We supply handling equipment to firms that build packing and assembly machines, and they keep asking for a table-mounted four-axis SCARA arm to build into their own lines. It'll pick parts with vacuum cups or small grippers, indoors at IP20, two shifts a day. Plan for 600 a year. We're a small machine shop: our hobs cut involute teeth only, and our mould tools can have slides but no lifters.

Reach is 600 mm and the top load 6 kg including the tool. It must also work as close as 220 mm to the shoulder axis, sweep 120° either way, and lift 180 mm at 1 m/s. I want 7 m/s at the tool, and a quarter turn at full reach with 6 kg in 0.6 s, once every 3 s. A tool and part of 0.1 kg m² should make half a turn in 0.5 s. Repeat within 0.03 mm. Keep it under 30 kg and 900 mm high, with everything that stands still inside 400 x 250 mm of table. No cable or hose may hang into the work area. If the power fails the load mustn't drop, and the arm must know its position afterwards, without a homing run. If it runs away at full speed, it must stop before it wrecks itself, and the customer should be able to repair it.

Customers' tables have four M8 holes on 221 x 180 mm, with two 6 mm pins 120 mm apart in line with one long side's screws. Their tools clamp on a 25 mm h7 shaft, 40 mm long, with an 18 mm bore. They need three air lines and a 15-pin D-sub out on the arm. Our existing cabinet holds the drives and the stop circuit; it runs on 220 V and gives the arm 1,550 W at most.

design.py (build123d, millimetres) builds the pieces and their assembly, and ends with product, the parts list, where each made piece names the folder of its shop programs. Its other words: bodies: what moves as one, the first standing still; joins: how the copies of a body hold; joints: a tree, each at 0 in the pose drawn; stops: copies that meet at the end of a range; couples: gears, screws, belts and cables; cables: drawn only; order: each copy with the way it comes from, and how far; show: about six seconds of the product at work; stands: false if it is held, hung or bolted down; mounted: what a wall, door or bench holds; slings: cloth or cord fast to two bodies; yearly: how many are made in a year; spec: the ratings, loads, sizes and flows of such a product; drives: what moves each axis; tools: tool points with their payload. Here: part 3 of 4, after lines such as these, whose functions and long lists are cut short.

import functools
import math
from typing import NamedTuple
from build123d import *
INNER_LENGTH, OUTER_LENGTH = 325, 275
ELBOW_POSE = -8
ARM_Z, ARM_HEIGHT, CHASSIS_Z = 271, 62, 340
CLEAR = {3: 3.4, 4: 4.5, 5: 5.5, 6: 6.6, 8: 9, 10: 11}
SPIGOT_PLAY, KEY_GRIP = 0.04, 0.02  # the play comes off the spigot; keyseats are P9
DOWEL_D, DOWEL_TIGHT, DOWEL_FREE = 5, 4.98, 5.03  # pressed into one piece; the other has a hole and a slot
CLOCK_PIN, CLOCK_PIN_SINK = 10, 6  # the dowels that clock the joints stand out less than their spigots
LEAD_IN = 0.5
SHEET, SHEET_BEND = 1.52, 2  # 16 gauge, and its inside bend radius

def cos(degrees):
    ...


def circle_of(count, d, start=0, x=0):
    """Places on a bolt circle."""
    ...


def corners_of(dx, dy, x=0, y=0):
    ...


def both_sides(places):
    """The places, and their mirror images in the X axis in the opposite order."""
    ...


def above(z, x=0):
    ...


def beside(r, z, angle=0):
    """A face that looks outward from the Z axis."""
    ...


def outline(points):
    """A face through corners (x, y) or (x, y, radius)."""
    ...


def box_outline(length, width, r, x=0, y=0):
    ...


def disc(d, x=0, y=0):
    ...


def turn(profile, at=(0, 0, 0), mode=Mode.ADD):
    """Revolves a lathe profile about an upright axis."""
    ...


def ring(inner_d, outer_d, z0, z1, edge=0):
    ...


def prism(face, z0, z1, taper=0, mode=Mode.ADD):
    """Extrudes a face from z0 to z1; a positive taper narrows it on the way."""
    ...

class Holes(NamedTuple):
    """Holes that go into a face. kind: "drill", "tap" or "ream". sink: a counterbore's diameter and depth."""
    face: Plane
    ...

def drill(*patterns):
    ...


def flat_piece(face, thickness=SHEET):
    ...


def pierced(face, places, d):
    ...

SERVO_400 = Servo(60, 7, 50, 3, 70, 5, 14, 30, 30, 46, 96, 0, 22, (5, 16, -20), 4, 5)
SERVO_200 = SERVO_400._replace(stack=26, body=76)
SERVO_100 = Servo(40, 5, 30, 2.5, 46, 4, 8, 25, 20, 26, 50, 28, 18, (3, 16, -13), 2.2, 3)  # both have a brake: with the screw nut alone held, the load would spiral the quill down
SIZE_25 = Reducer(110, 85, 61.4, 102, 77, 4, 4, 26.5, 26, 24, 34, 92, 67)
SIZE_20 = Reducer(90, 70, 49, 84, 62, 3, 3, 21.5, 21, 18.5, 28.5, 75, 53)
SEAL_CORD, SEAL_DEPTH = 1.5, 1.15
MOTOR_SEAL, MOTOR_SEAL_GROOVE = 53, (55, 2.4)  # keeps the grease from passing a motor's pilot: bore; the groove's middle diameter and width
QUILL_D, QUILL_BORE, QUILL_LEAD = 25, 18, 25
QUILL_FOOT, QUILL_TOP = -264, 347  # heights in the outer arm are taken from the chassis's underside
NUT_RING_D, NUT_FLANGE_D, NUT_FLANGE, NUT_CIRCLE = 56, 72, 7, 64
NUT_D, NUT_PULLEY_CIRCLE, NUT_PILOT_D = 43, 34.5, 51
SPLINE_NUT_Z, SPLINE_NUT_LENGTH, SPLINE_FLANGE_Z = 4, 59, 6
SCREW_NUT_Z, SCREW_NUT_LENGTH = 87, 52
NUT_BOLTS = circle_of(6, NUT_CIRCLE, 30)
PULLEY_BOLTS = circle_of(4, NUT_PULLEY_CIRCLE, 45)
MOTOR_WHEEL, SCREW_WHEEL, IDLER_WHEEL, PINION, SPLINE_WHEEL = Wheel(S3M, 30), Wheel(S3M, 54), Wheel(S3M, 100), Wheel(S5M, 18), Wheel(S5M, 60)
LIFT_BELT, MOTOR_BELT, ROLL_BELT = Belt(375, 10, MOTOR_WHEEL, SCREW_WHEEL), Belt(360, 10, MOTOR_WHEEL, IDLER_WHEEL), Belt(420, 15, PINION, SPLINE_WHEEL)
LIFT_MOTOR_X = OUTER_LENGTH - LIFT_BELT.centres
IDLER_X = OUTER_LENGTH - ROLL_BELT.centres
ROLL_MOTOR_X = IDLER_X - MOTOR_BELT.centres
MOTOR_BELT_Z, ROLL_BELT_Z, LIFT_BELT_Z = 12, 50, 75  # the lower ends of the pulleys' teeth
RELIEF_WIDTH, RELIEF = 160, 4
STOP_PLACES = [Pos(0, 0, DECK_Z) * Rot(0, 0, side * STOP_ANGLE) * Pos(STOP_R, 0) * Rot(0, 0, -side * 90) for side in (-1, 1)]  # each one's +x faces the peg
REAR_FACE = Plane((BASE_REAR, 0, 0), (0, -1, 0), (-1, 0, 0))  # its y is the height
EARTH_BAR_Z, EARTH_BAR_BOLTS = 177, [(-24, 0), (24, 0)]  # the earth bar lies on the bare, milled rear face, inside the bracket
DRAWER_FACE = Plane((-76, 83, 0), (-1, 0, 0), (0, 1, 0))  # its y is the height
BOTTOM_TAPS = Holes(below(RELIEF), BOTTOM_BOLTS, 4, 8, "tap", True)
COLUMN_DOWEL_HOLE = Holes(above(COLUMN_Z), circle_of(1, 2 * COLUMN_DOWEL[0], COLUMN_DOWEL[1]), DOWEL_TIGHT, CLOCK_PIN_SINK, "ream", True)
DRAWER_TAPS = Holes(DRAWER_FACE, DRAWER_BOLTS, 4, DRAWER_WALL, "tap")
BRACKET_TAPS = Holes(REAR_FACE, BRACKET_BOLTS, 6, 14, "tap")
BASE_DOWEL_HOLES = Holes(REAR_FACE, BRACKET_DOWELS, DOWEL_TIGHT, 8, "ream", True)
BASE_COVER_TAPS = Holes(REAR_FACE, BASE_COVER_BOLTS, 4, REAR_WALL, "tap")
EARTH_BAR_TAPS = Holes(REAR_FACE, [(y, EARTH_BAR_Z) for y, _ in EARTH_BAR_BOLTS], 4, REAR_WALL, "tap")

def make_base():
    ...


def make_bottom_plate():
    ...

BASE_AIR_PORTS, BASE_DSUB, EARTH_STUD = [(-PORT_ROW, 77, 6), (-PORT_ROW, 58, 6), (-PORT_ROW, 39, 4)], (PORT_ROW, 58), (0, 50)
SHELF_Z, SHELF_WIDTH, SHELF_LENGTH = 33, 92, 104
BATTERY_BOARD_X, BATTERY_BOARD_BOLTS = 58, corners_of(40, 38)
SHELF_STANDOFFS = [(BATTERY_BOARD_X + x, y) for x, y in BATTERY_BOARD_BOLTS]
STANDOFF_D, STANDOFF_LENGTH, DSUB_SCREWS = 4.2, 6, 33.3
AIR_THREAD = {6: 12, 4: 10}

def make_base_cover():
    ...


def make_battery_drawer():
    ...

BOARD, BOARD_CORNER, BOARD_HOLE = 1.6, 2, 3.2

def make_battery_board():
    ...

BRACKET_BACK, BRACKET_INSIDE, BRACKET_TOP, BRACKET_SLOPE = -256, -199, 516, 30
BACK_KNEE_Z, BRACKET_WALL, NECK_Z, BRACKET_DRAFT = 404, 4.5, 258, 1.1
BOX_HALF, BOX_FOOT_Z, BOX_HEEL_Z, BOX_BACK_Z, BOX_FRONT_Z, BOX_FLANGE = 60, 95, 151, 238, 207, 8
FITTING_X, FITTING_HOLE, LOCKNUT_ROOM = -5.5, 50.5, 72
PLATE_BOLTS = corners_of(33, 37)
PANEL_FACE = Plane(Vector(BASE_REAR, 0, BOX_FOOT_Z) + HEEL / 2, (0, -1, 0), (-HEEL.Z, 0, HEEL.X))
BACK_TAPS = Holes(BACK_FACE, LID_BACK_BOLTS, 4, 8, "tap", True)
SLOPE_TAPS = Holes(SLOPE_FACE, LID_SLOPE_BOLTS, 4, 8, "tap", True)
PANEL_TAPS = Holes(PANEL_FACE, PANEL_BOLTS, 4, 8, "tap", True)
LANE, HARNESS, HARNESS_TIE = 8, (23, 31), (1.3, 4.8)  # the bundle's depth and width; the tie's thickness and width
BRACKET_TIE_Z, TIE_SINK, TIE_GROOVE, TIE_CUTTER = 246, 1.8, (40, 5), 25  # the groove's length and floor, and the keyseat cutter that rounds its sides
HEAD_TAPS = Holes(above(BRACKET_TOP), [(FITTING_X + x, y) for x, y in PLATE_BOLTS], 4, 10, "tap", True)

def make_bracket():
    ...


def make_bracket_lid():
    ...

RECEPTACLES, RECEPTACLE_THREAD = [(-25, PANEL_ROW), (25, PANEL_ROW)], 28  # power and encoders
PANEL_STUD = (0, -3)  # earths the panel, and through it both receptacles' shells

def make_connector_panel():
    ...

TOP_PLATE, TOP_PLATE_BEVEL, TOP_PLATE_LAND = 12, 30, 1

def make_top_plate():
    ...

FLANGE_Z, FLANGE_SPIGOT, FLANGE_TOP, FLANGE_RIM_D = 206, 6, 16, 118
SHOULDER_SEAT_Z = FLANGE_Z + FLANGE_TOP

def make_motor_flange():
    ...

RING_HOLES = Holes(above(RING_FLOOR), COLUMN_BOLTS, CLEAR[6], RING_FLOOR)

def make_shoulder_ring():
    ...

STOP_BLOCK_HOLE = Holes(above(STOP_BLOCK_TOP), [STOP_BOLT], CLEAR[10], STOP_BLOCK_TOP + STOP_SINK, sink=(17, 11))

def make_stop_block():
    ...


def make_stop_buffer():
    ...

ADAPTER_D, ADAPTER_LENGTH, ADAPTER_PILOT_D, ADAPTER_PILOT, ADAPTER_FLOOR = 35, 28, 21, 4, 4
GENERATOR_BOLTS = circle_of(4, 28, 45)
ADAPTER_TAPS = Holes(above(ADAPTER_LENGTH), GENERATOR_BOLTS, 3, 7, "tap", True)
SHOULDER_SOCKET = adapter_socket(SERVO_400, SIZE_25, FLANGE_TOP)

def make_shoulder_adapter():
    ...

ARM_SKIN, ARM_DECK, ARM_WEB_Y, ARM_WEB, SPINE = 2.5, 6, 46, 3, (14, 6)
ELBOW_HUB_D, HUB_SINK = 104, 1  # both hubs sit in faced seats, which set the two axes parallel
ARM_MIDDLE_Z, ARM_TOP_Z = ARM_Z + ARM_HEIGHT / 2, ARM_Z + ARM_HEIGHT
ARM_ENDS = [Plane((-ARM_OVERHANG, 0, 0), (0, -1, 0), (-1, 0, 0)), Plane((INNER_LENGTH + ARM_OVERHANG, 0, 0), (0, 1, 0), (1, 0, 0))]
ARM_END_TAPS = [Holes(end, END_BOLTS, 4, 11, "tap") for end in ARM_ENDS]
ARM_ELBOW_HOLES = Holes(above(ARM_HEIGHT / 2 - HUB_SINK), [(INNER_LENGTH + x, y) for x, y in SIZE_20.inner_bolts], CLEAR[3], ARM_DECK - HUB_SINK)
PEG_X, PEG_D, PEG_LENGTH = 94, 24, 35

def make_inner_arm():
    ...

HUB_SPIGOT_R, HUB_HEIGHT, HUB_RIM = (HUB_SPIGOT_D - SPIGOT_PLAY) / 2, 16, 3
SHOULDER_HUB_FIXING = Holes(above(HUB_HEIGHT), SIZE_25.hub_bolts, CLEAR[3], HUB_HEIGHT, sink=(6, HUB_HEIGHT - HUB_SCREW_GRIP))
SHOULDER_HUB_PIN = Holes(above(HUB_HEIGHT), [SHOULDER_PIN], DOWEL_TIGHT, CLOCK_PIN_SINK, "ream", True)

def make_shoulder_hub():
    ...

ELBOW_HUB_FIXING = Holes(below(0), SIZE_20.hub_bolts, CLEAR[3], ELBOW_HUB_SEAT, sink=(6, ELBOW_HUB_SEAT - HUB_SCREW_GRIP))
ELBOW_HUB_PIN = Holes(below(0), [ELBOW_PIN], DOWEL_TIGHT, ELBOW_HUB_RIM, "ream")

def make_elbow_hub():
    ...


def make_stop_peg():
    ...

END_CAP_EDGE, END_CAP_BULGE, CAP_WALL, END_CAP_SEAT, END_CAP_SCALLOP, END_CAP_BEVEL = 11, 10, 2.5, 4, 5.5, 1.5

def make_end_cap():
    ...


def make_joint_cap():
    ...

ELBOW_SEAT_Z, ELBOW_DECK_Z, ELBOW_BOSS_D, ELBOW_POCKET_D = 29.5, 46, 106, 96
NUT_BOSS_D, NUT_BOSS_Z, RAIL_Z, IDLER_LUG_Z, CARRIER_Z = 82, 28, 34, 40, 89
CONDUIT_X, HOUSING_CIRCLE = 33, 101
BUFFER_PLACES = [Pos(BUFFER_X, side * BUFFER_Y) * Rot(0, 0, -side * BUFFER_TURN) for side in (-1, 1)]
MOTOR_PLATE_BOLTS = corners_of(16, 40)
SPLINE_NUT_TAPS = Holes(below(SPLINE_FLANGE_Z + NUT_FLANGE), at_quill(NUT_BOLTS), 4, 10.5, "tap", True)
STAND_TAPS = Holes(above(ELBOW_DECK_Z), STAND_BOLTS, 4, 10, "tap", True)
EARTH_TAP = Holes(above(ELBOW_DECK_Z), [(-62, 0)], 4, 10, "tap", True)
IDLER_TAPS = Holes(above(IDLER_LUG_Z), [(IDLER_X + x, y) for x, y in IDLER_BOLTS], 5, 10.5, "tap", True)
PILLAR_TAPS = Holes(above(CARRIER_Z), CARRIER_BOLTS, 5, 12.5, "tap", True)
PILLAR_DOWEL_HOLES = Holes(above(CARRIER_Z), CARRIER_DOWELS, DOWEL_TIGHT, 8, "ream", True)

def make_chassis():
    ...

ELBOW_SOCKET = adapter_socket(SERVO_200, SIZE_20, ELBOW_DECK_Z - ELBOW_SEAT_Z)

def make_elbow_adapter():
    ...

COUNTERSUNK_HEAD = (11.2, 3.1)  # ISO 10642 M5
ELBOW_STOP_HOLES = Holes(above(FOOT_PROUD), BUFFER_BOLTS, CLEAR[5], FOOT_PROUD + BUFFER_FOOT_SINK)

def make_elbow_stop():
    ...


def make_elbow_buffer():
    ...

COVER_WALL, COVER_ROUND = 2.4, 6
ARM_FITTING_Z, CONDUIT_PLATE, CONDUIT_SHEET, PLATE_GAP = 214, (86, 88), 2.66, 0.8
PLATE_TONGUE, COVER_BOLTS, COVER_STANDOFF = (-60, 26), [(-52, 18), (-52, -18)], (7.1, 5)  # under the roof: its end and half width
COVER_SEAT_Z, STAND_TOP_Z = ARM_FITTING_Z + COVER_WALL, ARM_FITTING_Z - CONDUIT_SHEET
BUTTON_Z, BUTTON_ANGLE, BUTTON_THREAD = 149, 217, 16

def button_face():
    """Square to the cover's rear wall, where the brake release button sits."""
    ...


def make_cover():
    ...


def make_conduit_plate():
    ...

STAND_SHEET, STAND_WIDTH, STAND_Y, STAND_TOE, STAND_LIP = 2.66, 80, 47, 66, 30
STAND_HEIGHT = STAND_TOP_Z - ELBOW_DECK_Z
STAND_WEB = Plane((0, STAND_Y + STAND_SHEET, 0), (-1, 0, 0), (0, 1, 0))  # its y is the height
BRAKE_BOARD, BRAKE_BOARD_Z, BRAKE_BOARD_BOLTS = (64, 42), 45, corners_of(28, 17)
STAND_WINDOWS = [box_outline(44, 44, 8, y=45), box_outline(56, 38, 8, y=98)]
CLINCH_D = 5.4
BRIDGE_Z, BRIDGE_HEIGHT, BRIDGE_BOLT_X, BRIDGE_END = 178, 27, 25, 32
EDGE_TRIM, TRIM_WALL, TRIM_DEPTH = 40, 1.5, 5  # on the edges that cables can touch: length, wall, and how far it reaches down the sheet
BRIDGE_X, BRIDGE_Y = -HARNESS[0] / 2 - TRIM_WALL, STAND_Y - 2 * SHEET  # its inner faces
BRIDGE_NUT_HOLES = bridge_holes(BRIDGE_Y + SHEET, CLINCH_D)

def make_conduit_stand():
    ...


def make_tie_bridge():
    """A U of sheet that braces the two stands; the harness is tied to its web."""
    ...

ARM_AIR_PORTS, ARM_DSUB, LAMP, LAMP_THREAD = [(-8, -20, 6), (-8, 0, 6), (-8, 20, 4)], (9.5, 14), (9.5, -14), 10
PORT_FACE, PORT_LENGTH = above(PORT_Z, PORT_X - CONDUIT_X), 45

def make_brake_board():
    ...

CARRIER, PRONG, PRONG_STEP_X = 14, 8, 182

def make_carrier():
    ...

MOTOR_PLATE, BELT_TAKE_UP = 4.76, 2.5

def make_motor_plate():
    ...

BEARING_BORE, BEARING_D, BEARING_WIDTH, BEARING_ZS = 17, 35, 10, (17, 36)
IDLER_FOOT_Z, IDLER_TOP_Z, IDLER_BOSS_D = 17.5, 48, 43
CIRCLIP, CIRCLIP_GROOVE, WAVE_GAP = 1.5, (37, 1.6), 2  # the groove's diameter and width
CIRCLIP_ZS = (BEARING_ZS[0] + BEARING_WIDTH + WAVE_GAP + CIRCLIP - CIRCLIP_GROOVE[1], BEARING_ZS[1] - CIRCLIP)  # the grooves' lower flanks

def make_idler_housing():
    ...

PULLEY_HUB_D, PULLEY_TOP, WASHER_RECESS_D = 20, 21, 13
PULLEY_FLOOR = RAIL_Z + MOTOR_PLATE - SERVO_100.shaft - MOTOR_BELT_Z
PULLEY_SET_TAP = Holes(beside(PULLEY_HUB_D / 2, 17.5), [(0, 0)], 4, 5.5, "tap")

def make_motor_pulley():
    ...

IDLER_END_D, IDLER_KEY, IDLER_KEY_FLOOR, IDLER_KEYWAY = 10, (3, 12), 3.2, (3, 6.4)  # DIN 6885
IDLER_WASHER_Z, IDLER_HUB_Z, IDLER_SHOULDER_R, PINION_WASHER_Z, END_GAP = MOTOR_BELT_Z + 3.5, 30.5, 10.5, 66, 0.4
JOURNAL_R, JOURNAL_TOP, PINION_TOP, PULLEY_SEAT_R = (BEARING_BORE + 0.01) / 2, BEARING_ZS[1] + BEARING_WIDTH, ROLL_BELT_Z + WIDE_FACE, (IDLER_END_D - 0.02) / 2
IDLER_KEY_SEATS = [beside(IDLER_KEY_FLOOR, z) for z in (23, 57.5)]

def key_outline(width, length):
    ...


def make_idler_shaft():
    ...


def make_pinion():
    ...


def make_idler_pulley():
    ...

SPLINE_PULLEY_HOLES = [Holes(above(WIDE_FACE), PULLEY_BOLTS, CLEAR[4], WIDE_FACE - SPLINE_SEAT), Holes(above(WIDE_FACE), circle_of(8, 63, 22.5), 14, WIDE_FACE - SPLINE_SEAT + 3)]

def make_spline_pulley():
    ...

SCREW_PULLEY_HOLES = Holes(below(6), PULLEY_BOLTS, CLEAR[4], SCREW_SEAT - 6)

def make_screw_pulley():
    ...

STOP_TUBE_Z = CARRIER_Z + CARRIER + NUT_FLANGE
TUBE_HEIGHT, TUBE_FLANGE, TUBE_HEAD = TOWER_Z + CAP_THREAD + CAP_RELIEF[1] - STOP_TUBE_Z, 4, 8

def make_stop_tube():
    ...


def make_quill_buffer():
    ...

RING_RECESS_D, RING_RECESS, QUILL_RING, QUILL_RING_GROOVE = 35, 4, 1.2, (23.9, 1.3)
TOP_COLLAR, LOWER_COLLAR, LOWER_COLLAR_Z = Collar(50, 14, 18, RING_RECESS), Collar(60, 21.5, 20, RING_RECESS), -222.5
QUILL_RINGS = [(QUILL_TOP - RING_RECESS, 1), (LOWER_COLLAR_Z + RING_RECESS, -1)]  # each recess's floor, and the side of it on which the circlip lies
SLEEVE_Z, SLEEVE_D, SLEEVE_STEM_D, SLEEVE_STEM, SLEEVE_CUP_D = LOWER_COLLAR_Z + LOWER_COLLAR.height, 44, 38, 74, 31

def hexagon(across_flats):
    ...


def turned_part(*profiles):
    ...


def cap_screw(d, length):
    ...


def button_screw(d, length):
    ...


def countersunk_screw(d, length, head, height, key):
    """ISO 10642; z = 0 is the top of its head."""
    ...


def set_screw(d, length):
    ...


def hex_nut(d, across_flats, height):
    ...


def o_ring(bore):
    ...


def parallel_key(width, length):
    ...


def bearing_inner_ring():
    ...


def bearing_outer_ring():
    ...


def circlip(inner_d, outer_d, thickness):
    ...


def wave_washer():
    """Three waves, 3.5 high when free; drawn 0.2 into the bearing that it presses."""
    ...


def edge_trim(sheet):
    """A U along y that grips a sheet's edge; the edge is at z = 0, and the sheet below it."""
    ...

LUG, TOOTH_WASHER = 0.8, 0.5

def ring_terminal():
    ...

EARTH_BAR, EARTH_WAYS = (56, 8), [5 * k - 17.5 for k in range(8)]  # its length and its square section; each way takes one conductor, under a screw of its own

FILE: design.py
def earth_bar():
    length, side = EARTH_BAR
    with BuildPart() as bar:
        prism(box_outline(length, side, 0.5), 0, side)
        for x in EARTH_WAYS:
            turn(ring(0, 4.4, side - 1, side + 2.5, 0.3), (x, 0, 0))
            prism(outline(corners_of(0.4, 3, x)), side + 1.5, side + 2.5, mode=Mode.SUBTRACT)
        drill(Holes(above(side), EARTH_BAR_BOLTS, CLEAR[4], side), Holes(Plane.XZ.offset(side / 2), [(x, side / 2) for x in EARTH_WAYS], 3, side))
    return bar.part


TIE_Z, TIE_BAR, TIE_ROOM = 73, 12, 2.6


def cable_tie():
    """Round the bar between the stand's windows, and the wire that lies along it."""
    middle, depth = STAND_Y + (STAND_SHEET - TIE_ROOM) / 2, STAND_SHEET + TIE_ROOM
    loop = box_outline(depth + 2, TIE_BAR + 2, 1.1, middle, TIE_Z) + box_outline(4, 4.5, 0.5, STAND_Y + STAND_SHEET + 2, TIE_Z) - box_outline(depth, TIE_BAR, 0.1, middle, TIE_Z)
    return Plane.YZ.offset(-1.25) * flat_piece(loop.face(), 2.5)


def harness_tie(wall):
    """Round the bundle at the origin, and through a wall of this thickness on its -x side."""
    (depth, width), (strap, height) = HARNESS, HARNESS_TIE
    loop = lambda out: outline(both_sides([(depth / 2 + out, width / 2 + out, 3.5 + out), (-depth / 2 - wall - out, width / 2 + out, 0.1 + out)]))
    return Pos(0, 0, -height / 2) * flat_piece((loop(strap) + box_outline(5, 7, 0.5, depth / 2 + 3) - loop(0)).face(), height)


# ---------------------------------------------------------------- servos: the shaft points down from the flange face at z = 0
SOCKET, SOCKET_Y, PLUG, LARGE_PLUG = 5, 9, (12, 15, 18), (16, 17, 24)
PLUG_NOSE = [(-4, -4.5), (4, -4.5), (4, 2.5), (2, 4.5), (-4, 4.5)]  # the cut corner keys it


def socket_faces(s):
    """The power and the encoder socket on a servo's +x side."""
    return [Plane((s.frame / 2 + SOCKET, y, s.body - 10), (0, 1, 0), (1, 0, 0)) for y in (-SOCKET_Y, SOCKET_Y)]


def servo_frame(s, z0, z1):
    corner = s.bolt_circle / 2 * cos(45)
    reliefs = [box_outline(30, 30, s.screw + 0.3, x, y) for x, y in corners_of(corner + 15 - s.screw - 0.3, corner + 15 - s.screw - 0.3)]
    prism((box_outline(s.frame, s.frame, 3) - reliefs).face(), z0, z1)


def servo_stator(s):
    coil_end = (s.body - s.stack) / 2
    with BuildPart() as stator:
        prism(box_outline(s.frame, s.frame, 3), 0, s.flange)
        servo_frame(s, s.flange, s.body)
        turn(ring(0, s.pilot_d - 0.02, -s.pilot, 0.5, 0.3))
        turn(ring(0, s.shaft_d + 1.06, -s.pilot, s.body), mode=Mode.SUBTRACT)
        turn(ring(0, s.rotor_d + 1, coil_end - 2, s.body - coil_end + 2), mode=Mode.SUBTRACT)
        drill(Holes(above(s.flange), s.bolts, CLEAR[s.screw], s.flange))
        for face in socket_faces(s):
            extrude(face * box_outline(PLUG[1] + 1, 14, 1), -SOCKET)
            extrude(face * outline(PLUG_NOSE), 1 - SOCKET, mode=Mode.SUBTRACT)
    return stator.part


def servo_rotor(s):
    coil_end, journal, tail = (s.body - s.stack) / 2, s.shaft_d / 2 + 0.5, s.length - s.encoder / 2
    with BuildPart() as rotor:
        turn([(0, -s.shaft), (s.shaft_d / 2, -s.shaft, LEAD_IN), (s.shaft_d / 2, -s.pilot), (journal, -s.pilot), (journal, coil_end), (s.rotor_d / 2, coil_end), (s.rotor_d / 2, s.body - coil_end),
              (journal, s.body - coil_end), (journal, tail), (0, tail)])
        extrude(s.key_seat * key_outline(s.key[0] - KEY_GRIP, s.key[1]), 4, mode=Mode.SUBTRACT)
        drill(s.end_tap)
    return rotor.part


def servo_brake(s):
    with BuildPart() as brake:
        servo_frame(s, s.body, s.body + s.brake)
        turn(ring(0, s.shaft_d + 1.5, s.body, s.length), mode=Mode.SUBTRACT)
    return brake.part


def servo_encoder(s):
    foot = s.length - s.encoder
    with BuildPart() as encoder:
        servo_frame(s, foot, foot + 4)
        turn(ring(0, s.frame - 9 * s.frame / 60 - 4, foot + 1, s.length, 1))
        turn(ring(0, s.shaft_d + 2, foot, s.length - s.encoder / 2 + 1), mode=Mode.SUBTRACT)
    return encoder.part


def motor_plug(size):
    """An angled plug; its cable leaves along +y."""
    with BuildPart() as plug:
        prism(box_outline(size[1], size[2], 2, y=2), 0, size[0])
        prism(outline([(x + math.copysign(0.02, x), y) for x, y in PLUG_NOSE]), 1.5 - SOCKET, 0)
    return plug.part


# ---------------------------------------------------------------- strain wave reducers
def seal_groove(bore, z0, z1):
    turn(ring(bore - 0.4, bore + 3.9, z0, z1), mode=Mode.SUBTRACT)


ROLLER = 3


def flexspline(u):
    r, hub = u.cup_d / 2, u.outer_seal / 2 - 1.5
    with BuildPart() as cup:
        turn([(hub, 0), (u.outer_d / 2 - 0.01, 0, 0.3), (u.outer_d / 2 - 0.01, u.flange), (hub, u.flange), (hub, u.flange - 0.4), (r + 0.6, u.flange - 0.4), (r + 0.6, u.spline_foot), (r + 1, u.spline_foot),
              (r + 1, u.height - 0.5), (r, u.height - 0.5), (r, u.flange - 1), (hub, u.flange - 1)])
        seal_groove(u.outer_seal, 0, SEAL_DEPTH)
        drill(Holes(above(u.flange), u.outer_bolts, CLEAR[u.screw], u.flange))
    return cup.part


def roller_track(u, r):
    middle = (u.flange + u.ring_top) / 2
    return [(r, middle - ROLLER), (r + ROLLER, middle), (r, middle + ROLLER)]


def reducer_outer_ring(u):
    r = u.inner_d / 2 + 0.03
    with BuildPart() as race:
        turn([(r, u.flange), *roller_track(u, r), (r, u.ring_top), (u.outer_d / 2 - 0.01, u.ring_top, 0.3), (u.outer_d / 2 - 0.01, u.flange)])
        drill(Holes(above(u.ring_top), u.outer_bolts, CLEAR[u.screw], u.ring_top - u.flange))
    return race.part


def inner_ring_taps(u):
    return Holes(above(u.spline_foot), u.inner_bolts, u.screw, 2 * u.screw, "tap", True)


def reducer_inner_ring(u):
    r, bore = u.inner_d / 2 - 0.01, u.cup_d / 2 + 2
    with BuildPart() as race:
        turn([(bore, u.flange + 1.5), (r, u.flange + 1.5), *roller_track(u, r), (r, u.spline_foot), (bore, u.spline_foot)])
        drill(inner_ring_taps(u))
    return race.part


def spline_taps(u):
    return Holes(above(u.height), u.hub_bolts, 3, u.height - u.spline_foot, "tap")


def circular_spline(u):
    with BuildPart() as spline:
        turn(ring(u.cup_d + 2.2, u.inner_d - 0.02, u.spline_foot, u.height, 0.3))
        seal_groove(u.inner_seal, u.height - SEAL_DEPTH, u.height)
        drill(Holes(above(u.height), u.inner_bolts, CLEAR[u.screw], u.height - u.spline_foot), spline_taps(u))
    return spline.part


GENERATOR_GRIP = 6.5


def wave_generator(u):
    top, race = u.height - 0.5, u.cup_d / 2 - 5.5
    with BuildPart() as plug:
        turn([(ADAPTER_PILOT_D / 2, u.generator_foot, LEAD_IN), (u.cup_d / 2 - 0.05, u.generator_foot, LEAD_IN), (u.cup_d / 2 - 0.05, top, LEAD_IN), (race + 4, top), (race + 4, top - 1), (race + 1, top - 1), (race + 1, top),
              (ADAPTER_PILOT_D / 2, top)])
        drill(Holes(above(top), GENERATOR_BOLTS, CLEAR[3], top - u.generator_foot, sink=(6, top - u.generator_foot - GENERATOR_GRIP)))
    return plug.part


# ---------------------------------------------------------------- ball screw spline
QUILL_PLAIN, BALL_D, TRACK_R, TOOL_FLAT = 66, 3.2, 13, 10  # the tool end: Ø25 h7 with a 1 mm flat and a cone seat
TRACKS = circle_of(4, 2 * TRACK_R, 45)


def quill():
    """The thread runs out through the top, where the screw nut is wound on; the straight tracks run out through both ends."""
    r = QUILL_D / 2
    groove = Rot(0, 0, 10) * sweep(Plane.XZ * disc(BALL_D, TRACK_R), Helix(QUILL_LEAD, QUILL_LEAD, TRACK_R), is_frenet=True)
    with BuildPart() as shaft:
        turn(ring(QUILL_BORE, QUILL_D, QUILL_FOOT, QUILL_TOP, LEAD_IN))
        for z, side in QUILL_RINGS:
            flank = z + side * QUILL_RING
            turn(ring(QUILL_RING_GROOVE[0], QUILL_D + 1, *sorted((flank, flank - side * QUILL_RING_GROOVE[1]))), mode=Mode.SUBTRACT)
        for x, y in TRACKS:
            prism(disc(BALL_D, x, y), QUILL_FOOT, QUILL_TOP, mode=Mode.SUBTRACT)
        for z in range(QUILL_FOOT + QUILL_PLAIN, QUILL_TOP + 2, QUILL_LEAD):
            add(Pos(0, 0, z) * groove, mode=Mode.SUBTRACT)
        flat = beside(r - 1, QUILL_FOOT + 15, 90)
        extrude(flat * outline(corners_of(8, TOOL_FLAT / 2)), 2, mode=Mode.SUBTRACT)
        drill(Holes(flat, [(0, 0)], 3, 0.3, blind=True))
    return shaft.part


NUT_RING, NUT_RACE_R = 20, 22.5


def nut_race(r, z0):
    return [(r, z0 + 4), (r + 2, z0 + 6), (r, z0 + 8), (r, z0 + NUT_RING - 8), (r + 2, z0 + NUT_RING - 6), (r, z0 + NUT_RING - 4)]


def nut_outer_ring(pilot):
    """The support bearing's outer ring; z = 0 is the flange's outer face."""
    r, spigot = NUT_RACE_R + 0.03, [(NUT_PILOT_D / 2 - 0.02, -2, 0.3), (NUT_PILOT_D / 2 - 0.02, 0)] if pilot else []
    with BuildPart() as race:
        turn([(r, -2 * pilot), *spigot, (NUT_FLANGE_D / 2, 0, LEAD_IN), (NUT_FLANGE_D / 2, NUT_FLANGE, LEAD_IN), (NUT_RING_D / 2 - 0.01, NUT_FLANGE), (NUT_RING_D / 2 - 0.01, NUT_RING - 0.5, LEAD_IN), (r, NUT_RING - 0.5), *nut_race(r, 0)[::-1]])
        drill(Holes(above(NUT_FLANGE), NUT_BOLTS, CLEAR[4], NUT_FLANGE))
    return race.part


def nut_taps(end):
    return Holes(above(end), PULLEY_BOLTS, 4, 8.5, "tap", True)


def rotary_nut(start, end, splined):
    """The turning nut, placed as its outer ring; the pulley sits on its end."""
    r, bore = NUT_D / 2 - 0.01, QUILL_D / 2 + 0.03
    with BuildPart() as nut:
        turn([(bore, start, LEAD_IN), (r, start, LEAD_IN), (r, 0), (NUT_RACE_R, 0), *nut_race(NUT_RACE_R, 0), (NUT_RACE_R, NUT_RING - 1), (r, NUT_RING - 1), (r, end, LEAD_IN), (bore, end, LEAD_IN)])
        for x, y in TRACKS if splined else []:
            prism(disc(BALL_D - 0.06, x, y), start + 4, end - 14)
        drill(nut_taps(end))
    return nut.part


SPLINE_NUT_END, SCREW_NUT_END = SPLINE_NUT_Z + SPLINE_NUT_LENGTH - SPLINE_FLANGE_Z, STOP_TUBE_Z - SCREW_NUT_Z


def toothed_belt(b):
    """Round the small pulley at the origin and the driven one on +x."""
    t, small, large, span = b.driver.tooth, b.driver.pitch_r, b.driven.pitch_r, b.centres
    slant = math.asin((large - small) / span)
    wrap, run = small * (math.pi / 2 - slant), span * math.cos(slant)

    def band(inset):
        side = Vector(-math.sin(slant), math.cos(slant))
        p, q = side * (small - inset), Vector(span, 0) + side * (large - inset)
        flip = lambda v: Vector(v.X, -v.Y)
        return Face(Wire([Edge.make_line(flip(p), flip(q)), Edge.make_three_point_arc(flip(q), (span + large - inset, 0), q), Edge.make_line(q, p), Edge.make_three_point_arc(p, (inset - small, 0), flip(p))]))

    def place(s):
        side, s = (1, s) if s <= b.length / 2 else (-1, b.length - s)
        angle = math.pi - min(s, wrap) / small - max(s - wrap - run, 0) / large
        radius, x = (small, 0) if s <= wrap + run else (large, span)
        along = s - wrap if wrap < s <= wrap + run else 0
        return Pos(x + radius * math.cos(angle) + along * math.cos(slant), side * (radius * math.sin(angle) + along * math.sin(slant))) * Rot(0, 0, side * math.degrees(angle))

    depth = t.pitch_line + t.height
    tooth = (disc(2 * t.width, 0, t.width / 2) & disc(2 * t.width, 0, -t.width / 2) & outline(corners_of(depth / 2, t.width, -depth / 2))).face()
    tooth = tooth.fillet_2d(0.1 * t.pitch, tooth.vertices().group_by(Axis.X)[0])
    section = (band(t.pitch_line - t.back) - band(t.pitch_line)) + [place(s + t.pitch / 2) * tooth for s in range(0, b.length, t.pitch)]
    return flat_piece(section.face(), b.width)


# ---------------------------------------------------------------- conduit, its fittings, and the ports
CONDUIT_D, CONDUIT_ROOT, CONDUIT_WALL, CONDUIT_RIB = 59.5, 54.5, 1, 8.5
FITTING_THREAD, FITTING_SHANK, FITTING_BORE, FITTING_HEIGHT, FITTING_SOCKET = 50, 20, 44, 74, 3 * CONDUIT_RIB
BRACKET_FITTING_Z = BRACKET_TOP + TOP_PLATE
OUTER = Pos(INNER_LENGTH, 0, CHASSIS_Z) * Rot(0, 0, ELBOW_POSE)
CONDUIT_ENDS = [Vector(FITTING_X, 0, BRACKET_FITTING_Z + FITTING_HEIGHT), (OUTER * Pos(CONDUIT_X, 0, ARM_FITTING_Z + FITTING_HEIGHT)).position]
CONDUIT_RISE = (168, 184)  # how far the arch is drawn up from each fitting


@functools.cache
def conduit_path():
    a, b = CONDUIT_ENDS
    return Edge.make_bezier(a, a + Vector(0, 0, CONDUIT_RISE[0]), b + Vector(0, 0, CONDUIT_RISE[1]), b)


def conduit_frame(share):
    across = Vector(0, 0, 1).cross(CONDUIT_ENDS[1] - CONDUIT_ENDS[0])
    return Plane(conduit_path() @ share, across, conduit_path() % share)


def conduit():
    ribs, socketed = round(conduit_path().length / CONDUIT_RIB), round(FITTING_SOCKET / CONDUIT_RIB)
    frame = lambda k: conduit_frame(min(max(k / ribs, 0), 1)).offset(CONDUIT_RIB * (min(k, 0) + max(k - ribs, 0)))
    shape = [(0, CONDUIT_ROOT), (0.2, CONDUIT_D), (0.8, CONDUIT_D)]
    rings = [(frame(k + step), d) for k in range(-socketed, ribs + socketed) for step, d in shape] + [(frame(ribs + socketed), CONDUIT_ROOT)]
    cuffs = [rings[0][0], rings[-1][0]]
    skins = [Shell.make_loft([Wire.make_circle(d / 2 - wall, plane) for plane, d in rings], ruled=True) for wall in (0, CONDUIT_WALL)]
    ends = [Face(Wire.make_circle(CONDUIT_ROOT / 2, plane), [Wire.make_circle(CONDUIT_ROOT / 2 - CONDUIT_WALL, plane)]) for plane in cuffs]
    return Solid(Shell([*skins[0].faces(), *skins[1].faces(), *ends]))

def conduit_fitting():
    """Its latch drops behind a rib of the hose."""
    neck, hexagon_top, body_r = 33, 19, 35.5
    socket, latch = CONDUIT_D / 2 + 0.05, FITTING_HEIGHT - CONDUIT_RIB
    with BuildPart() as fitting:
        prism(hexagon(68), 0, hexagon_top)
        turn(ring(0, 76, 0, hexagon_top, 1), mode=Mode.INTERSECT)
        turn([(0, -FITTING_SHANK), (FITTING_THREAD / 2, -FITTING_SHANK, 1), (FITTING_THREAD / 2, 1), (neck, 1), (neck, hexagon_top + 3), (body_r, hexagon_top + 4.5), (body_r, FITTING_HEIGHT, 1), (0, FITTING_HEIGHT)])
        turn([(0, -FITTING_SHANK), (FITTING_BORE / 2, -FITTING_SHANK), (FITTING_BORE / 2, FITTING_HEIGHT - FITTING_SOCKET), (socket, FITTING_HEIGHT - FITTING_SOCKET), (socket, latch - 1.2), (socket - 0.7, latch - 1.2),
              (socket - 0.7, latch), (socket, latch + 1.5), (socket, FITTING_HEIGHT - 1), (socket + 1, FITTING_HEIGHT), (0, FITTING_HEIGHT)], mode=Mode.SUBTRACT)
        for angle in (0, 180):
            extrude(beside(body_r - 4, FITTING_HEIGHT - 19, angle) * box_outline(40, 16, 1), 5, mode=Mode.SUBTRACT)
            extrude(beside(body_r - 5, FITTING_HEIGHT - 19, angle) * box_outline(20, 12, 1), 4)
    return fitting.part


def panel_part(thread, shank, collar_d, collar, nose, bore=0):
    """A round part that a nut holds in a panel; nose: the profile in front of its collar."""
    return turned_part([(bore / 2, -shank), (thread / 2, -shank, 0.5), (thread / 2, 0), (collar_d / 2, 0), (collar_d / 2, collar, 0.4), *nose])


def receptacle(key_angles):
    """The keys differ, so the power plug can't go into the encoders' receptacle."""
    with BuildPart() as socket:
        add(panel_part(RECEPTACLE_THREAD, 18, 35, 2.5, [(14, 2.5), (14, 8, 0.5), (11.5, 8), (11.5, -4), (0, -4)]))
        for angle in key_angles:
            prism(Rot(0, 0, angle) * box_outline(3, 3, 0.5, 11), -4, 7)
        for x, y in circle_of(12, 15, 15) + circle_of(6, 7):
            prism(disc(1.5, x, y), -4, 4)
    return socket.part


AIR_SHANK, AIR_FLATS = 17, {6: 14, 4: 12}


def air_union(tube):
    with BuildPart() as union:
        add(panel_part(AIR_THREAD[tube], AIR_SHANK, AIR_THREAD[tube] + 1, 4, [(tube / 2 + 2, 4), (tube / 2 + 2, 8), (tube / 2 + 2.8, 8), (tube / 2 + 2.8, 9.5), (tube / 2, 9.5)], tube))
        prism(pierced(hexagon(AIR_FLATS[tube]), [(0, 0)], tube + 1), 0, 3.5)
    return union.part


DSUB_TAPS = Holes(above(0), [(-DSUB_SCREWS / 2, 0), (DSUB_SCREWS / 2, 0)], 3, 4, "tap")


def dsub():
    """DA-15 socket; z = 0 is the flange that lies behind the panel."""
    with BuildPart() as socket:
        prism(box_outline(39.2, 12.5, 1), -DSUB_TAPS.depth, 0)
        prism(box_outline(27, 10.5, 2), -12, -1)
        prism(outline([(12.6, 4, 2), (-12.6, 4, 2), (-11.2, -4, 2), (11.2, -4, 2)]), 0, 6)
        drill(DSUB_TAPS, Holes(above(6), [((k - 7) * 1.37, 1.4 * (-1) ** k) for k in range(15)], 1.1, 4))
    return socket.part


def jack_post():
    with BuildPart() as post:
        prism(hexagon(4.8), 0, 4.8)
        turn(ring(0, 3, -5, 1))
        turn(ring(0, 2.4, 1.5, 4.8), mode=Mode.SUBTRACT)
    return post.part


def brake_button():
    return panel_part(BUTTON_THREAD, 16, 24, 2, [(10, 2), (8.5, 4.5), (0, 5)])


def lamp():
    """Its lens stands out over the roof, and is seen from the side."""
    return panel_part(LAMP_THREAD, 14, 13, 6, [(4.8, 6), (4.5, 18), (3.2, 20), (0, 21)])


# ================================================================ where the pieces stand
ARM = Pos(0, 0, ARM_MIDDLE_Z)
QUILL = OUTER * Pos(OUTER_LENGTH, 0, 0)
UPSIDE_DOWN = Rot(180, 0, 0)
MOTOR_FLANGE_AT, SHOULDER_UNIT, ELBOW_UNIT = Pos(0, 0, FLANGE_Z), Pos(0, 0, SHOULDER_SEAT_Z), OUTER * Pos(0, 0, ELBOW_SEAT_Z) * UPSIDE_DOWN
ELBOW_OUTPUT = Pos(INNER_LENGTH, 0, CHASSIS_Z + ELBOW_SEAT_Z) * UPSIDE_DOWN
SHOULDER_MOTOR, ELBOW_MOTOR = MOTOR_FLANGE_AT * Rot(0, 180, 0), OUTER * Pos(0, 0, ELBOW_DECK_Z)
ADAPTERS = [SHOULDER_UNIT * Rot(0, 0, 180) * Pos(0, 0, SIZE_25.generator_foot - ADAPTER_LENGTH), ELBOW_UNIT * Pos(0, 0, SIZE_20.generator_foot - ADAPTER_LENGTH)]
MOTOR_PLATES = [OUTER * Pos(LIFT_MOTOR_X, 0, CARRIER_Z + PRONG), OUTER * Pos(ROLL_MOTOR_X, 0, RAIL_Z)]
WRIST_ROTORS = [at * Pos(0, 0, MOTOR_PLATE) for at in MOTOR_PLATES]
LIFT_MOTOR, ROLL_MOTOR = WRIST_MOTORS = [at * Rot(0, 0, angle) for at, angle in zip(WRIST_ROTORS, (90, 180))]
HALF_TOOTH = Rot(0, 0, 180 / SCREW_WHEEL.teeth)  # the lift belt has an odd number of teeth
MOTOR_PULLEYS = [OUTER * Pos(x, 0, z) for x, z in ((LIFT_MOTOR_X, LIFT_BELT_Z), (ROLL_MOTOR_X, MOTOR_BELT_Z))]
IDLER = OUTER * Pos(IDLER_X, 0, 0)
IDLER_WASHERS = [IDLER * Pos(0, 0, IDLER_WASHER_Z) * UPSIDE_DOWN, IDLER * Pos(0, 0, PINION_WASHER_Z)]
SPLINE_NUT, SCREW_NUT = QUILL * Pos(0, 0, SPLINE_FLANGE_Z), QUILL * Pos(0, 0, STOP_TUBE_Z) * UPSIDE_DOWN
SPLINE_PULLEY_AT, SCREW_PULLEY_AT = QUILL * Pos(0, 0, ROLL_BELT_Z), QUILL * Pos(0, 0, LIFT_BELT_Z) * HALF_TOOTH
COLLARS = [(QUILL * Rot(0, 0, 40) * Pos(0, 0, QUILL_TOP - TOP_COLLAR.height), TOP_COLLAR), (QUILL * Rot(0, 0, 100) * Pos(0, 0, SLEEVE_Z) * UPSIDE_DOWN, LOWER_COLLAR)]
CONDUIT_AXIS = OUTER * Pos(CONDUIT_X, 0, 0)
STANDS = [CONDUIT_AXIS * Pos(0, 0, ELBOW_DECK_Z) * Rot(0, 0, angle) for angle in (0, 180)]
BRAKE_BOARD_AT = STANDS[0] * STAND_WEB.location * Pos(0, BRAKE_BOARD_Z, STANDOFF_LENGTH - STAND_SHEET)
DRAWER = Pos(DRAWER_FACE.origin) * Rot(0, 0, -90)
BATTERY_BOARD_AT = DRAWER * Pos(BATTERY_BOARD_X, 0, SHELF_Z + STANDOFF_LENGTH)
HUBS = [Pos(0, 0, ARM_Z + HUB_SINK - HUB_HEIGHT), Pos(INNER_LENGTH, 0, ARM_TOP_Z - HUB_SINK)]
ELBOW_STOPS = [OUTER * at * UPSIDE_DOWN for at in BUFFER_PLACES]
TRIMS = [CONDUIT_AXIS * Pos(BRIDGE_X - SHEET / 2, 0, BRIDGE_Z) * Rot(angle, 0, 0) * Pos(0, 0, BRIDGE_HEIGHT / 2) for angle in (0, 180)]
WINDOW_TRIM = STANDS[0] * Pos(0, STAND_Y + STAND_SHEET / 2, STAND_WINDOWS[1].bounding_box().min.Y) * Rot(0, 0, 90)
FITTINGS = [Pos(FITTING_X, 0, BRACKET_FITTING_Z) * Rot(0, 0, 30), CONDUIT_AXIS * Pos(0, 0, ARM_FITTING_Z) * Rot(0, 0, 35)]
PORTS = CONDUIT_AXIS * PORT_FACE.location  # the panels' outer faces
REAR_PORTS, RECEPTACLE_PANEL = REAR_FACE.offset(SHEET).location, PANEL_FACE.offset(SHEET).location
AIR_PORTS = {tube: [panel * Pos(x, y) for panel, ports in ((REAR_PORTS, BASE_AIR_PORTS), (PORTS, ARM_AIR_PORTS)) for x, y, d in ports if d == tube] for tube in (6, 4)}
DSUBS = [panel * Pos(*at, -SHEET) * Rot(0, 0, 90) for panel, at in ((REAR_PORTS, BASE_DSUB), (PORTS, ARM_DSUB))]
RECEPTACLES_AT = [RECEPTACLE_PANEL * Pos(p) for p in RECEPTACLES]
BUTTON_AT, LAMP_AT = OUTER * button_face().location, PORTS * Pos(LAMP)
BUTTON_GRIP = COVER_WALL + 0.9
EARTH_STUDS = [panel * Pos(at) * UPSIDE_DOWN * Rot(0, 0, -90) for panel, at in ((REAR_PORTS, EARTH_STUD), (RECEPTACLE_PANEL, PANEL_STUD))]
EARTH_SEATS = [EARTH_STUDS[0] * Pos(0, 0, SHEET), OUTER * EARTH_TAP.seats()[0] * Rot(0, 0, -90), EARTH_STUDS[1] * Pos(0, 0, SHEET)]
EARTH_LUGS = [at * Pos(0, 0, TOOTH_WASHER) for at in EARTH_SEATS]
EARTH_BAR_AT = REAR_FACE.location * Pos(0, EARTH_BAR_Z)
MOTORS = [(SHOULDER_MOTOR, SERVO_400), (ELBOW_MOTOR, SERVO_200), (LIFT_MOTOR, SERVO_100), (ROLL_MOTOR, SERVO_100)]
POWER_PLUGS, ENCODER_PLUGS = ([at * socket_faces(s)[k].location for at, s in MOTORS] for k in (0, 1))


def behind(at, thickness=SHEET):
    """Where a nut lies on the back of a panel."""
    return at * Pos(0, 0, -thickness) * UPSIDE_DOWN


def on(places, z, at=Location()):
    return [at * Pos(x, y, z) for x, y in places]


if __name__ == "__main__":
    stop_block, stop_buffer, end_cap, joint_cap, trim = make_stop_block(), make_stop_buffer(), make_end_cap(), make_joint_cap(), edge_trim(SHEET)
    stand, motor_plate, motor_pulley = make_conduit_stand(), make_motor_plate(), make_motor_pulley()
    plug, fitting, socket, post, lug = motor_plug(PLUG), conduit_fitting(), dsub(), jack_post(), ring_terminal()
    dowel, clock_pin = (turned_part(ring(0, DOWEL_D, 0, length, 0.5)) for length in (16, CLOCK_PIN))
    standoff = turned_part(ring(3, STANDOFF_D, 0, STANDOFF_LENGTH))
    clinch_nut = turned_part([(2, -0.9), (CLINCH_D / 2, -0.9), (CLINCH_D / 2, 0), (3.95, 0), (3.95, 2), (2, 2)])
    washer, large_washer, tooth_washer = (turned_part(ring(4.3, d, 0, height)) for d, height in ((9, 0.8), (12, 1), (8, TOOTH_WASHER)))
    elbow_stop, elbow_buffer, stop_screw = make_elbow_stop(), make_elbow_buffer(), countersunk_screw(5, 12, *COUNTERSUNK_HEAD, 3)
    quill_buffer, quill_circlip = make_quill_buffer(), circlip(QUILL_RING_GROOVE[0], 30, QUILL_RING)
    unions, inner_race, outer_race = {tube: air_union(tube) for tube in (6, 4)}, bearing_inner_ring(), bearing_outer_ring()
    assembly = Compound(children=[
        Location() * make_base(),  # Base-1
        Pos(0, 0, RELIEF - SHEET) * make_bottom_plate(),  # Bottom plate-1
        *[at * button_screw(4, 8) for at in BOTTOM_TAPS.seats(SHEET)],  # Bottom plate screw
        REAR_FACE.location * make_base_cover(),  # Base cover-1
        *[at * cap_screw(4, 8) for at in BASE_COVER_TAPS.seats(SHEET)],  # Base cover screw
        DRAWER * make_battery_drawer(),  # Battery drawer-1
        *[at * button_screw(4, 8) for at in DRAWER_TAPS.seats(SHEET)],  # Drawer screw
        *[at * standoff for at in on(SHELF_STANDOFFS, SHELF_Z, DRAWER)],  # Battery standoff
        BATTERY_BOARD_AT * make_battery_board(),  # Battery board-1
        *[at * cap_screw(3, 6) for at in on(BATTERY_BOARD_BOLTS, BOARD, BATTERY_BOARD_AT)],  # Battery board screw
        *[at * turned_part([(0, 0), (2, 0), (2, 12, 0.45), (0, 12)]) for at in EARTH_STUDS],  # Earth stud
        *[at * tooth_washer for at in EARTH_SEATS],  # Earth washer
        *[at * lug for at in EARTH_LUGS],  # Earth terminal
        *[at * Pos(0, 0, LUG) * hex_nut(4, 7, 3.2) for at in EARTH_LUGS[::2]],  # Earth nut
        EARTH_BAR_AT * earth_bar(),  # Earth bar-1
        *[at * tooth_washer for at in EARTH_BAR_TAPS.seats(EARTH_BAR[1])],  # Earth bar washer
        *[at * cap_screw(4, 16) for at in EARTH_BAR_TAPS.seats(EARTH_BAR[1] + TOOTH_WASHER)],  # Earth bar screw
        *[at * stop_block for at in STOP_PLACES],  # Stop block
        *[at * STOP_BLOCK_HOLE.seats()[0] * cap_screw(10, 50) for at in STOP_PLACES],  # Stop block screw
        *[at * stop_buffer for at in STOP_PLACES],  # Stop buffer
        COLUMN_DOWEL_HOLE.seats(-CLOCK_PIN_SINK)[0] * clock_pin,  # Column dowel-1
        Location() * make_bracket(),  # Bracket-1
        *[at * Pos(0, 0, -8) * dowel for at in BASE_DOWEL_HOLES.seats()],  # Bracket dowel
        *[at * cap_screw(6, 20) for at in BRACKET_TAPS.seats(BOX_FLANGE)],  # Bracket screw
        Pos(BRACKET_BACK + BRACKET_WALL + HARNESS[0] / 2, 0, BRACKET_TIE_Z) * harness_tie(BRACKET_WALL - TIE_SINK),  # Bracket harness tie-1
        Location() * make_bracket_lid(),  # Bracket lid-1
        *[at * cap_screw(4, 8) for at in BACK_TAPS.seats(SHEET) + SLOPE_TAPS.seats(SHEET)],  # Lid screw
        PANEL_FACE.location * make_connector_panel(),  # Connector panel-1
        *[at * button_screw(4, 8) for at in PANEL_TAPS.seats(SHEET)],  # Connector panel screw
        RECEPTACLES_AT[0] * receptacle((0, 120)),  # Power receptacle-1
        RECEPTACLES_AT[1] * receptacle((0, 210)),  # Encoder receptacle-1
        *[behind(at) * hex_nut(RECEPTACLE_THREAD, 32, 4) for at in RECEPTACLES_AT],  # Receptacle nut
        Pos(FITTING_X, 0, BRACKET_TOP) * make_top_plate(),  # Top plate-1
        *[at * cap_screw(4, 20) for at in HEAD_TAPS.seats(TOP_PLATE)],  # Top plate screw
        *[at * fitting for at in FITTINGS],  # Conduit fitting
        *[behind(at, grip) * hex_nut(FITTING_THREAD, 60, 6) for at, grip in zip(FITTINGS, (TOP_PLATE, CONDUIT_SHEET))],  # Conduit locknut
        Location() * conduit(),  # Conduit-1

        MOTOR_FLANGE_AT * make_motor_flange(),  # Motor flange-1
        SHOULDER_UNIT * make_shoulder_ring(),  # Shoulder ring-1
        *[SHOULDER_UNIT * at * cap_screw(6, 25) for at in RING_HOLES.seats()],  # Shoulder ring screw
        SHOULDER_MOTOR * servo_stator(SERVO_400),  # J1 stator-1
        SHOULDER_MOTOR * servo_rotor(SERVO_400),  # J1 rotor-1
        SHOULDER_MOTOR * servo_encoder(SERVO_400),  # J1 encoder-1
        *[at * cap_screw(5, 16) for at in on(SERVO_400.bolts, SERVO_400.flange, SHOULDER_MOTOR)],  # J1 motor screw
        *[at * Pos(0, 0, -SEAL_DEPTH / 2) * o_ring(MOTOR_SEAL) for at in (SHOULDER_MOTOR, ELBOW_MOTOR)],  # Motor O-ring
        *[at * s.key_seat.location * parallel_key(*s.key[:2]) for at, s in MOTORS[:2]],  # Motor key
        ADAPTERS[0] * make_shoulder_adapter(),  # Shoulder adapter-1
        ADAPTERS[1] * make_elbow_adapter(),  # Elbow adapter-1
        *[at * Pos(0, 0, depth + ADAPTER_FLOOR) * cap_screw(5, 12) for at, depth in zip(ADAPTERS, (SHOULDER_SOCKET, ELBOW_SOCKET))],  # Adapter screw, thread lock
        *[at * seat * cap_screw(3, 12) for at in ADAPTERS for seat in ADAPTER_TAPS.seats(GENERATOR_GRIP)],  # Wave generator screw, thread lock
        SHOULDER_UNIT * wave_generator(SIZE_25),  # J1 wave generator-1
        SHOULDER_UNIT * flexspline(SIZE_25),  # J1 flexspline-1
        SHOULDER_UNIT * reducer_outer_ring(SIZE_25),  # J1 bearing outer ring-1
        SHOULDER_UNIT * reducer_inner_ring(SIZE_25),  # J1 bearing inner ring-1
        SHOULDER_UNIT * circular_spline(SIZE_25),  # J1 circular spline-1
        SHOULDER_UNIT * Pos(0, 0, SEAL_DEPTH / 2) * o_ring(SIZE_25.outer_seal),  # J1 flange O-ring-1
        SHOULDER_UNIT * Pos(0, 0, SIZE_25.height - SEAL_DEPTH / 2) * o_ring(SIZE_25.inner_seal),  # J1 hub O-ring-1
        *[at * cap_screw(4, 35) for at in on(SIZE_25.outer_bolts, SIZE_25.ring_top, SHOULDER_UNIT)],  # J1 reducer screw, thread lock

        HUBS[0] * make_shoulder_hub(),  # Shoulder hub-1
        *[hub * at * cap_screw(3, 10) for hub, holes in zip(HUBS, (SHOULDER_HUB_FIXING, ELBOW_HUB_FIXING)) for at in holes.seats()],  # Hub screw, thread lock
        *[hub * hole.seats(-CLOCK_PIN_SINK)[0] * clock_pin for hub, hole in zip(HUBS, (SHOULDER_HUB_PIN, ELBOW_HUB_PIN))],  # Hub dowel
        ARM * make_inner_arm(),  # Inner arm-1
        *[at * cap_screw(4, 35) for at in on(SIZE_25.inner_bolts, ARM_Z + ARM_DECK)],  # J1 arm screw, thread lock
        Pos(PEG_X, 0, ARM_Z) * make_stop_peg(),  # Stop peg-1
        *[ARM * end.location * end_cap for end in ARM_ENDS],  # Arm end cap
        *[ARM * at * cap_screw(4, 12) for taps in ARM_END_TAPS for at in taps.seats(END_CAP_SEAT)],  # End cap screw
        *[at * Rot(0, 0, 45) * joint_cap for at in (Pos(0, 0, ARM_TOP_Z), Pos(INNER_LENGTH, 0, ARM_Z) * UPSIDE_DOWN)],  # Joint cap
        HUBS[1] * make_elbow_hub(),  # Elbow hub-1
        *[at * UPSIDE_DOWN * cap_screw(3, 25) for at in on(ARM_ELBOW_HOLES.places, ARM_TOP_Z - ARM_DECK)],  # J2 arm screw, thread lock

        ELBOW_OUTPUT * circular_spline(SIZE_20),  # J2 circular spline-1
        ELBOW_OUTPUT * reducer_inner_ring(SIZE_20),  # J2 bearing inner ring-1
        ELBOW_UNIT * reducer_outer_ring(SIZE_20),  # J2 bearing outer ring-1
        ELBOW_UNIT * flexspline(SIZE_20),  # J2 flexspline-1
        ELBOW_UNIT * wave_generator(SIZE_20),  # J2 wave generator-1
        ELBOW_UNIT * Pos(0, 0, SEAL_DEPTH / 2) * o_ring(SIZE_20.outer_seal),  # J2 flange O-ring-1
        ELBOW_UNIT * Pos(0, 0, SIZE_20.height - SEAL_DEPTH / 2) * o_ring(SIZE_20.inner_seal),  # J2 hub O-ring-1
        *[at * cap_screw(3, 30) for at in on(SIZE_20.outer_bolts, SIZE_20.ring_top, ELBOW_UNIT)],  # J2 reducer screw, thread lock
        ELBOW_MOTOR * servo_stator(SERVO_200),  # J2 stator-1
        ELBOW_MOTOR * servo_rotor(SERVO_200),  # J2 rotor-1
        ELBOW_MOTOR * servo_encoder(SERVO_200),  # J2 encoder-1
        *[at * cap_screw(5, 16) for at in on(SERVO_200.bolts, SERVO_200.flange, ELBOW_MOTOR)],  # J2 motor screw

        OUTER * make_chassis(),  # Chassis-1
        *[at * elbow_stop for at in ELBOW_STOPS],  # Elbow stop
        *[at * seat * stop_screw for at in ELBOW_STOPS for seat in ELBOW_STOP_HOLES.seats()],  # Elbow stop screw, thread lock
        *[at * elbow_buffer for at in ELBOW_STOPS],  # Elbow buffer
        EARTH_LUGS[1] * Pos(0, 0, LUG) * cap_screw(4, 8),  # Earth screw-1
        SPLINE_NUT * nut_outer_ring(False),  # Spline nut bearing ring-1
        SPLINE_NUT * rotary_nut(SPLINE_NUT_Z - SPLINE_FLANGE_Z, SPLINE_NUT_END, True),  # Spline nut-1
        *[OUTER * at * cap_screw(4, 16) for at in SPLINE_NUT_TAPS.seats(NUT_FLANGE)],  # Spline nut screw
        SPLINE_PULLEY_AT * make_spline_pulley(),  # Spline nut pulley-1
        *[SPLINE_PULLEY_AT * at * cap_screw(4, 12) for at in SPLINE_PULLEY_HOLES[0].seats()],  # Spline pulley screw, thread lock
        IDLER * make_idler_housing(),  # Idler housing-1
        *[OUTER * at * turned_part(ring(5.3, 10, 0, 1)) for at in IDLER_TAPS.seats(IDLER_TOP_Z - IDLER_LUG_Z)],  # Idler housing washer
        *[OUTER * at * cap_screw(5, 16) for at in IDLER_TAPS.seats(IDLER_TOP_Z - IDLER_LUG_Z + 1)],  # Idler housing screw
        *[IDLER * Pos(0, 0, z) * outer_race for z in BEARING_ZS],  # Idler bearing outer ring
        *[IDLER * Pos(0, 0, z) * inner_race for z in BEARING_ZS],  # Idler bearing inner ring
        *[IDLER * Pos(0, 0, z) * circlip(30.2, CIRCLIP_GROOVE[0], CIRCLIP) for z in (BEARING_ZS[0] + BEARING_WIDTH + WAVE_GAP, CIRCLIP_ZS[1])],  # Idler circlip
        IDLER * Pos(0, 0, BEARING_ZS[0] + BEARING_WIDTH) * Rot(0, 0, 60) * wave_washer(),  # Idler wave washer-1
        IDLER * make_idler_shaft(),  # Idler shaft-1
        *[IDLER * seat.location * parallel_key(*IDLER_KEY) for seat in IDLER_KEY_SEATS],  # Idler key
        IDLER * make_idler_pulley(),  # Idler pulley-1
        IDLER * Pos(0, 0, PINION_TOP) * UPSIDE_DOWN * make_pinion(),  # Idler pinion-1
        *[at * large_washer for at in IDLER_WASHERS],  # Idler washer
        *[at * Pos(0, 0, 1) * button_screw(4, 10) for at in IDLER_WASHERS],  # Idler screw, thread lock
        *[at * motor_plate for at in MOTOR_PLATES],  # Motor plate
        *[seat * washer for at in MOTOR_PLATES for seat in on(MOTOR_PLATE_BOLTS, MOTOR_PLATE, at)],  # Motor plate washer
        *[seat * cap_screw(4, 12) for at in MOTOR_PLATES for seat in on(MOTOR_PLATE_BOLTS, MOTOR_PLATE + 0.8, at)],  # Motor plate screw
        *[at * servo_stator(SERVO_100) for at in WRIST_MOTORS],  # Wrist stator
        *[at * servo_rotor(SERVO_100) for at in WRIST_ROTORS],  # Wrist rotor
        *[at * servo_brake(SERVO_100) for at in WRIST_MOTORS],  # Wrist brake
        *[at * servo_encoder(SERVO_100) for at in WRIST_MOTORS],  # Wrist encoder
        *[seat * cap_screw(4, 10) for at in WRIST_MOTORS for seat in on(SERVO_100.bolts, SERVO_100.flange, at)],  # Wrist motor screw
        *[at * motor_pulley for at in MOTOR_PULLEYS],  # Motor pulley
        *[at * SERVO_100.key_seat.location * parallel_key(*SERVO_100.key[:2]) for at in WRIST_ROTORS],  # Pulley key
        *[at * PULLEY_SET_TAP.seats(SERVO_100.key_floor + SERVO_100.key[0] + 5 - PULLEY_HUB_D / 2)[0] * set_screw(4, 5) for at in MOTOR_PULLEYS],  # Pulley set screw, thread lock
        *[at * Pos(0, 0, PULLEY_FLOOR - 1) * turned_part(ring(3.2, 12, 0, 1)) for at in MOTOR_PULLEYS],  # Pulley washer
        *[at * Pos(0, 0, PULLEY_FLOOR - 1) * UPSIDE_DOWN * cap_screw(3, 6) for at in MOTOR_PULLEYS],  # Pulley end screw, thread lock
        OUTER * Pos(ROLL_MOTOR_X, 0, MOTOR_BELT_Z + 1) * toothed_belt(MOTOR_BELT),  # J4 motor belt-1
        IDLER * Pos(0, 0, ROLL_BELT_Z + 1) * toothed_belt(ROLL_BELT),  # J4 nut belt-1
        OUTER * Pos(LIFT_MOTOR_X, 0, LIFT_BELT_Z + 1) * toothed_belt(LIFT_BELT),  # J3 belt-1
        OUTER * Pos(0, 0, CARRIER_Z) * make_carrier(),  # Screw nut carrier-1
        *[OUTER * at * Pos(0, 0, -8) * dowel for at in PILLAR_DOWEL_HOLES.seats()],  # Carrier dowel
        *[OUTER * at * cap_screw(5, 25) for at in PILLAR_TAPS.seats(CARRIER)],  # Carrier screw
        SCREW_NUT * nut_outer_ring(True),  # Screw nut bearing ring-1
        QUILL * HALF_TOOTH * Pos(0, 0, STOP_TUBE_Z) * UPSIDE_DOWN * rotary_nut(SCREW_NUT_END - SCREW_NUT_LENGTH, SCREW_NUT_END, False),  # Screw nut-1
        SCREW_PULLEY_AT * make_screw_pulley(),  # Screw nut pulley-1
        *[SCREW_PULLEY_AT * at * cap_screw(4, 12) for at in SCREW_PULLEY_HOLES.seats()],  # Screw pulley screw, thread lock
        QUILL * Pos(0, 0, STOP_TUBE_Z) * make_stop_tube(),  # Stop tube-1
        *[at * cap_screw(4, 20) for at in on(NUT_BOLTS, STOP_TUBE_Z + TUBE_FLANGE, QUILL)],  # Stop tube screw

        *[at * stand for at in STANDS],  # Conduit stand
        *[OUTER * at * cap_screw(4, 10) for at in STAND_TAPS.seats(STAND_SHEET)],  # Stand screw, thread lock

        *[behind(seat, STAND_SHEET) * clinch_nut for at in STANDS for seat in on(PLATE_BOLTS[:2], STAND_HEIGHT, at)],  # Stand nut
        *[at * standoff for at in on(BRAKE_BOARD_BOLTS, -STANDOFF_LENGTH, BRAKE_BOARD_AT)],  # Brake board standoff
        BRAKE_BOARD_AT * make_brake_board(),  # Brake board-1
        *[at * cap_screw(3, 6) for at in on(BRAKE_BOARD_BOLTS, BOARD, BRAKE_BOARD_AT)],  # Brake board screw
        STANDS[1] * cable_tie(),  # Cable tie-1
        CONDUIT_AXIS * make_tie_bridge(),  # Tie bridge-1
        *[CONDUIT_AXIS * behind(at) * clinch_nut for holes in BRIDGE_NUT_HOLES for at in holes.seats()],  # Bridge nut
        *[CONDUIT_AXIS * at * cap_screw(4, 10) for holes in BRIDGE_NUT_HOLES for at in holes.seats(SHEET + STAND_SHEET)],  # Bridge screw, thread lock
        *[at * trim for at in TRIMS],  # Edge trim
        WINDOW_TRIM * edge_trim(STAND_SHEET),  # Window trim-1
        CONDUIT_AXIS * Pos(0, 0, BRIDGE_Z) * harness_tie(SHEET + TRIM_WALL),  # Arm harness tie-1
        POWER_PLUGS[0] * motor_plug(LARGE_PLUG),  # J1 motor plug-1
        *[at * plug for at in POWER_PLUGS[1:]],  # Motor plug
        *[at * plug for at in ENCODER_PLUGS],  # Encoder plug
        OUTER * make_cover(),  # Cover-1
        BUTTON_AT * brake_button(),  # Brake release button-1
        behind(BUTTON_AT, BUTTON_GRIP) * hex_nut(BUTTON_THREAD, 19, 3),  # Button nut-1
        CONDUIT_AXIS * Pos(0, 0, STAND_TOP_Z) * make_conduit_plate(),  # Conduit plate-1
        *[at * cap_screw(4, 10) for at in on(PLATE_BOLTS, ARM_FITTING_Z, CONDUIT_AXIS)],  # Conduit plate screw, thread lock
        *[at * turned_part(ring(4, COVER_STANDOFF[0], 0, COVER_STANDOFF[1])) for at in on(COVER_BOLTS, STAND_TOP_Z, CONDUIT_AXIS)],  # Cover standoff
        *[at * large_washer for at in on(COVER_BOLTS, COVER_SEAT_Z, CONDUIT_AXIS)],  # Cover washer
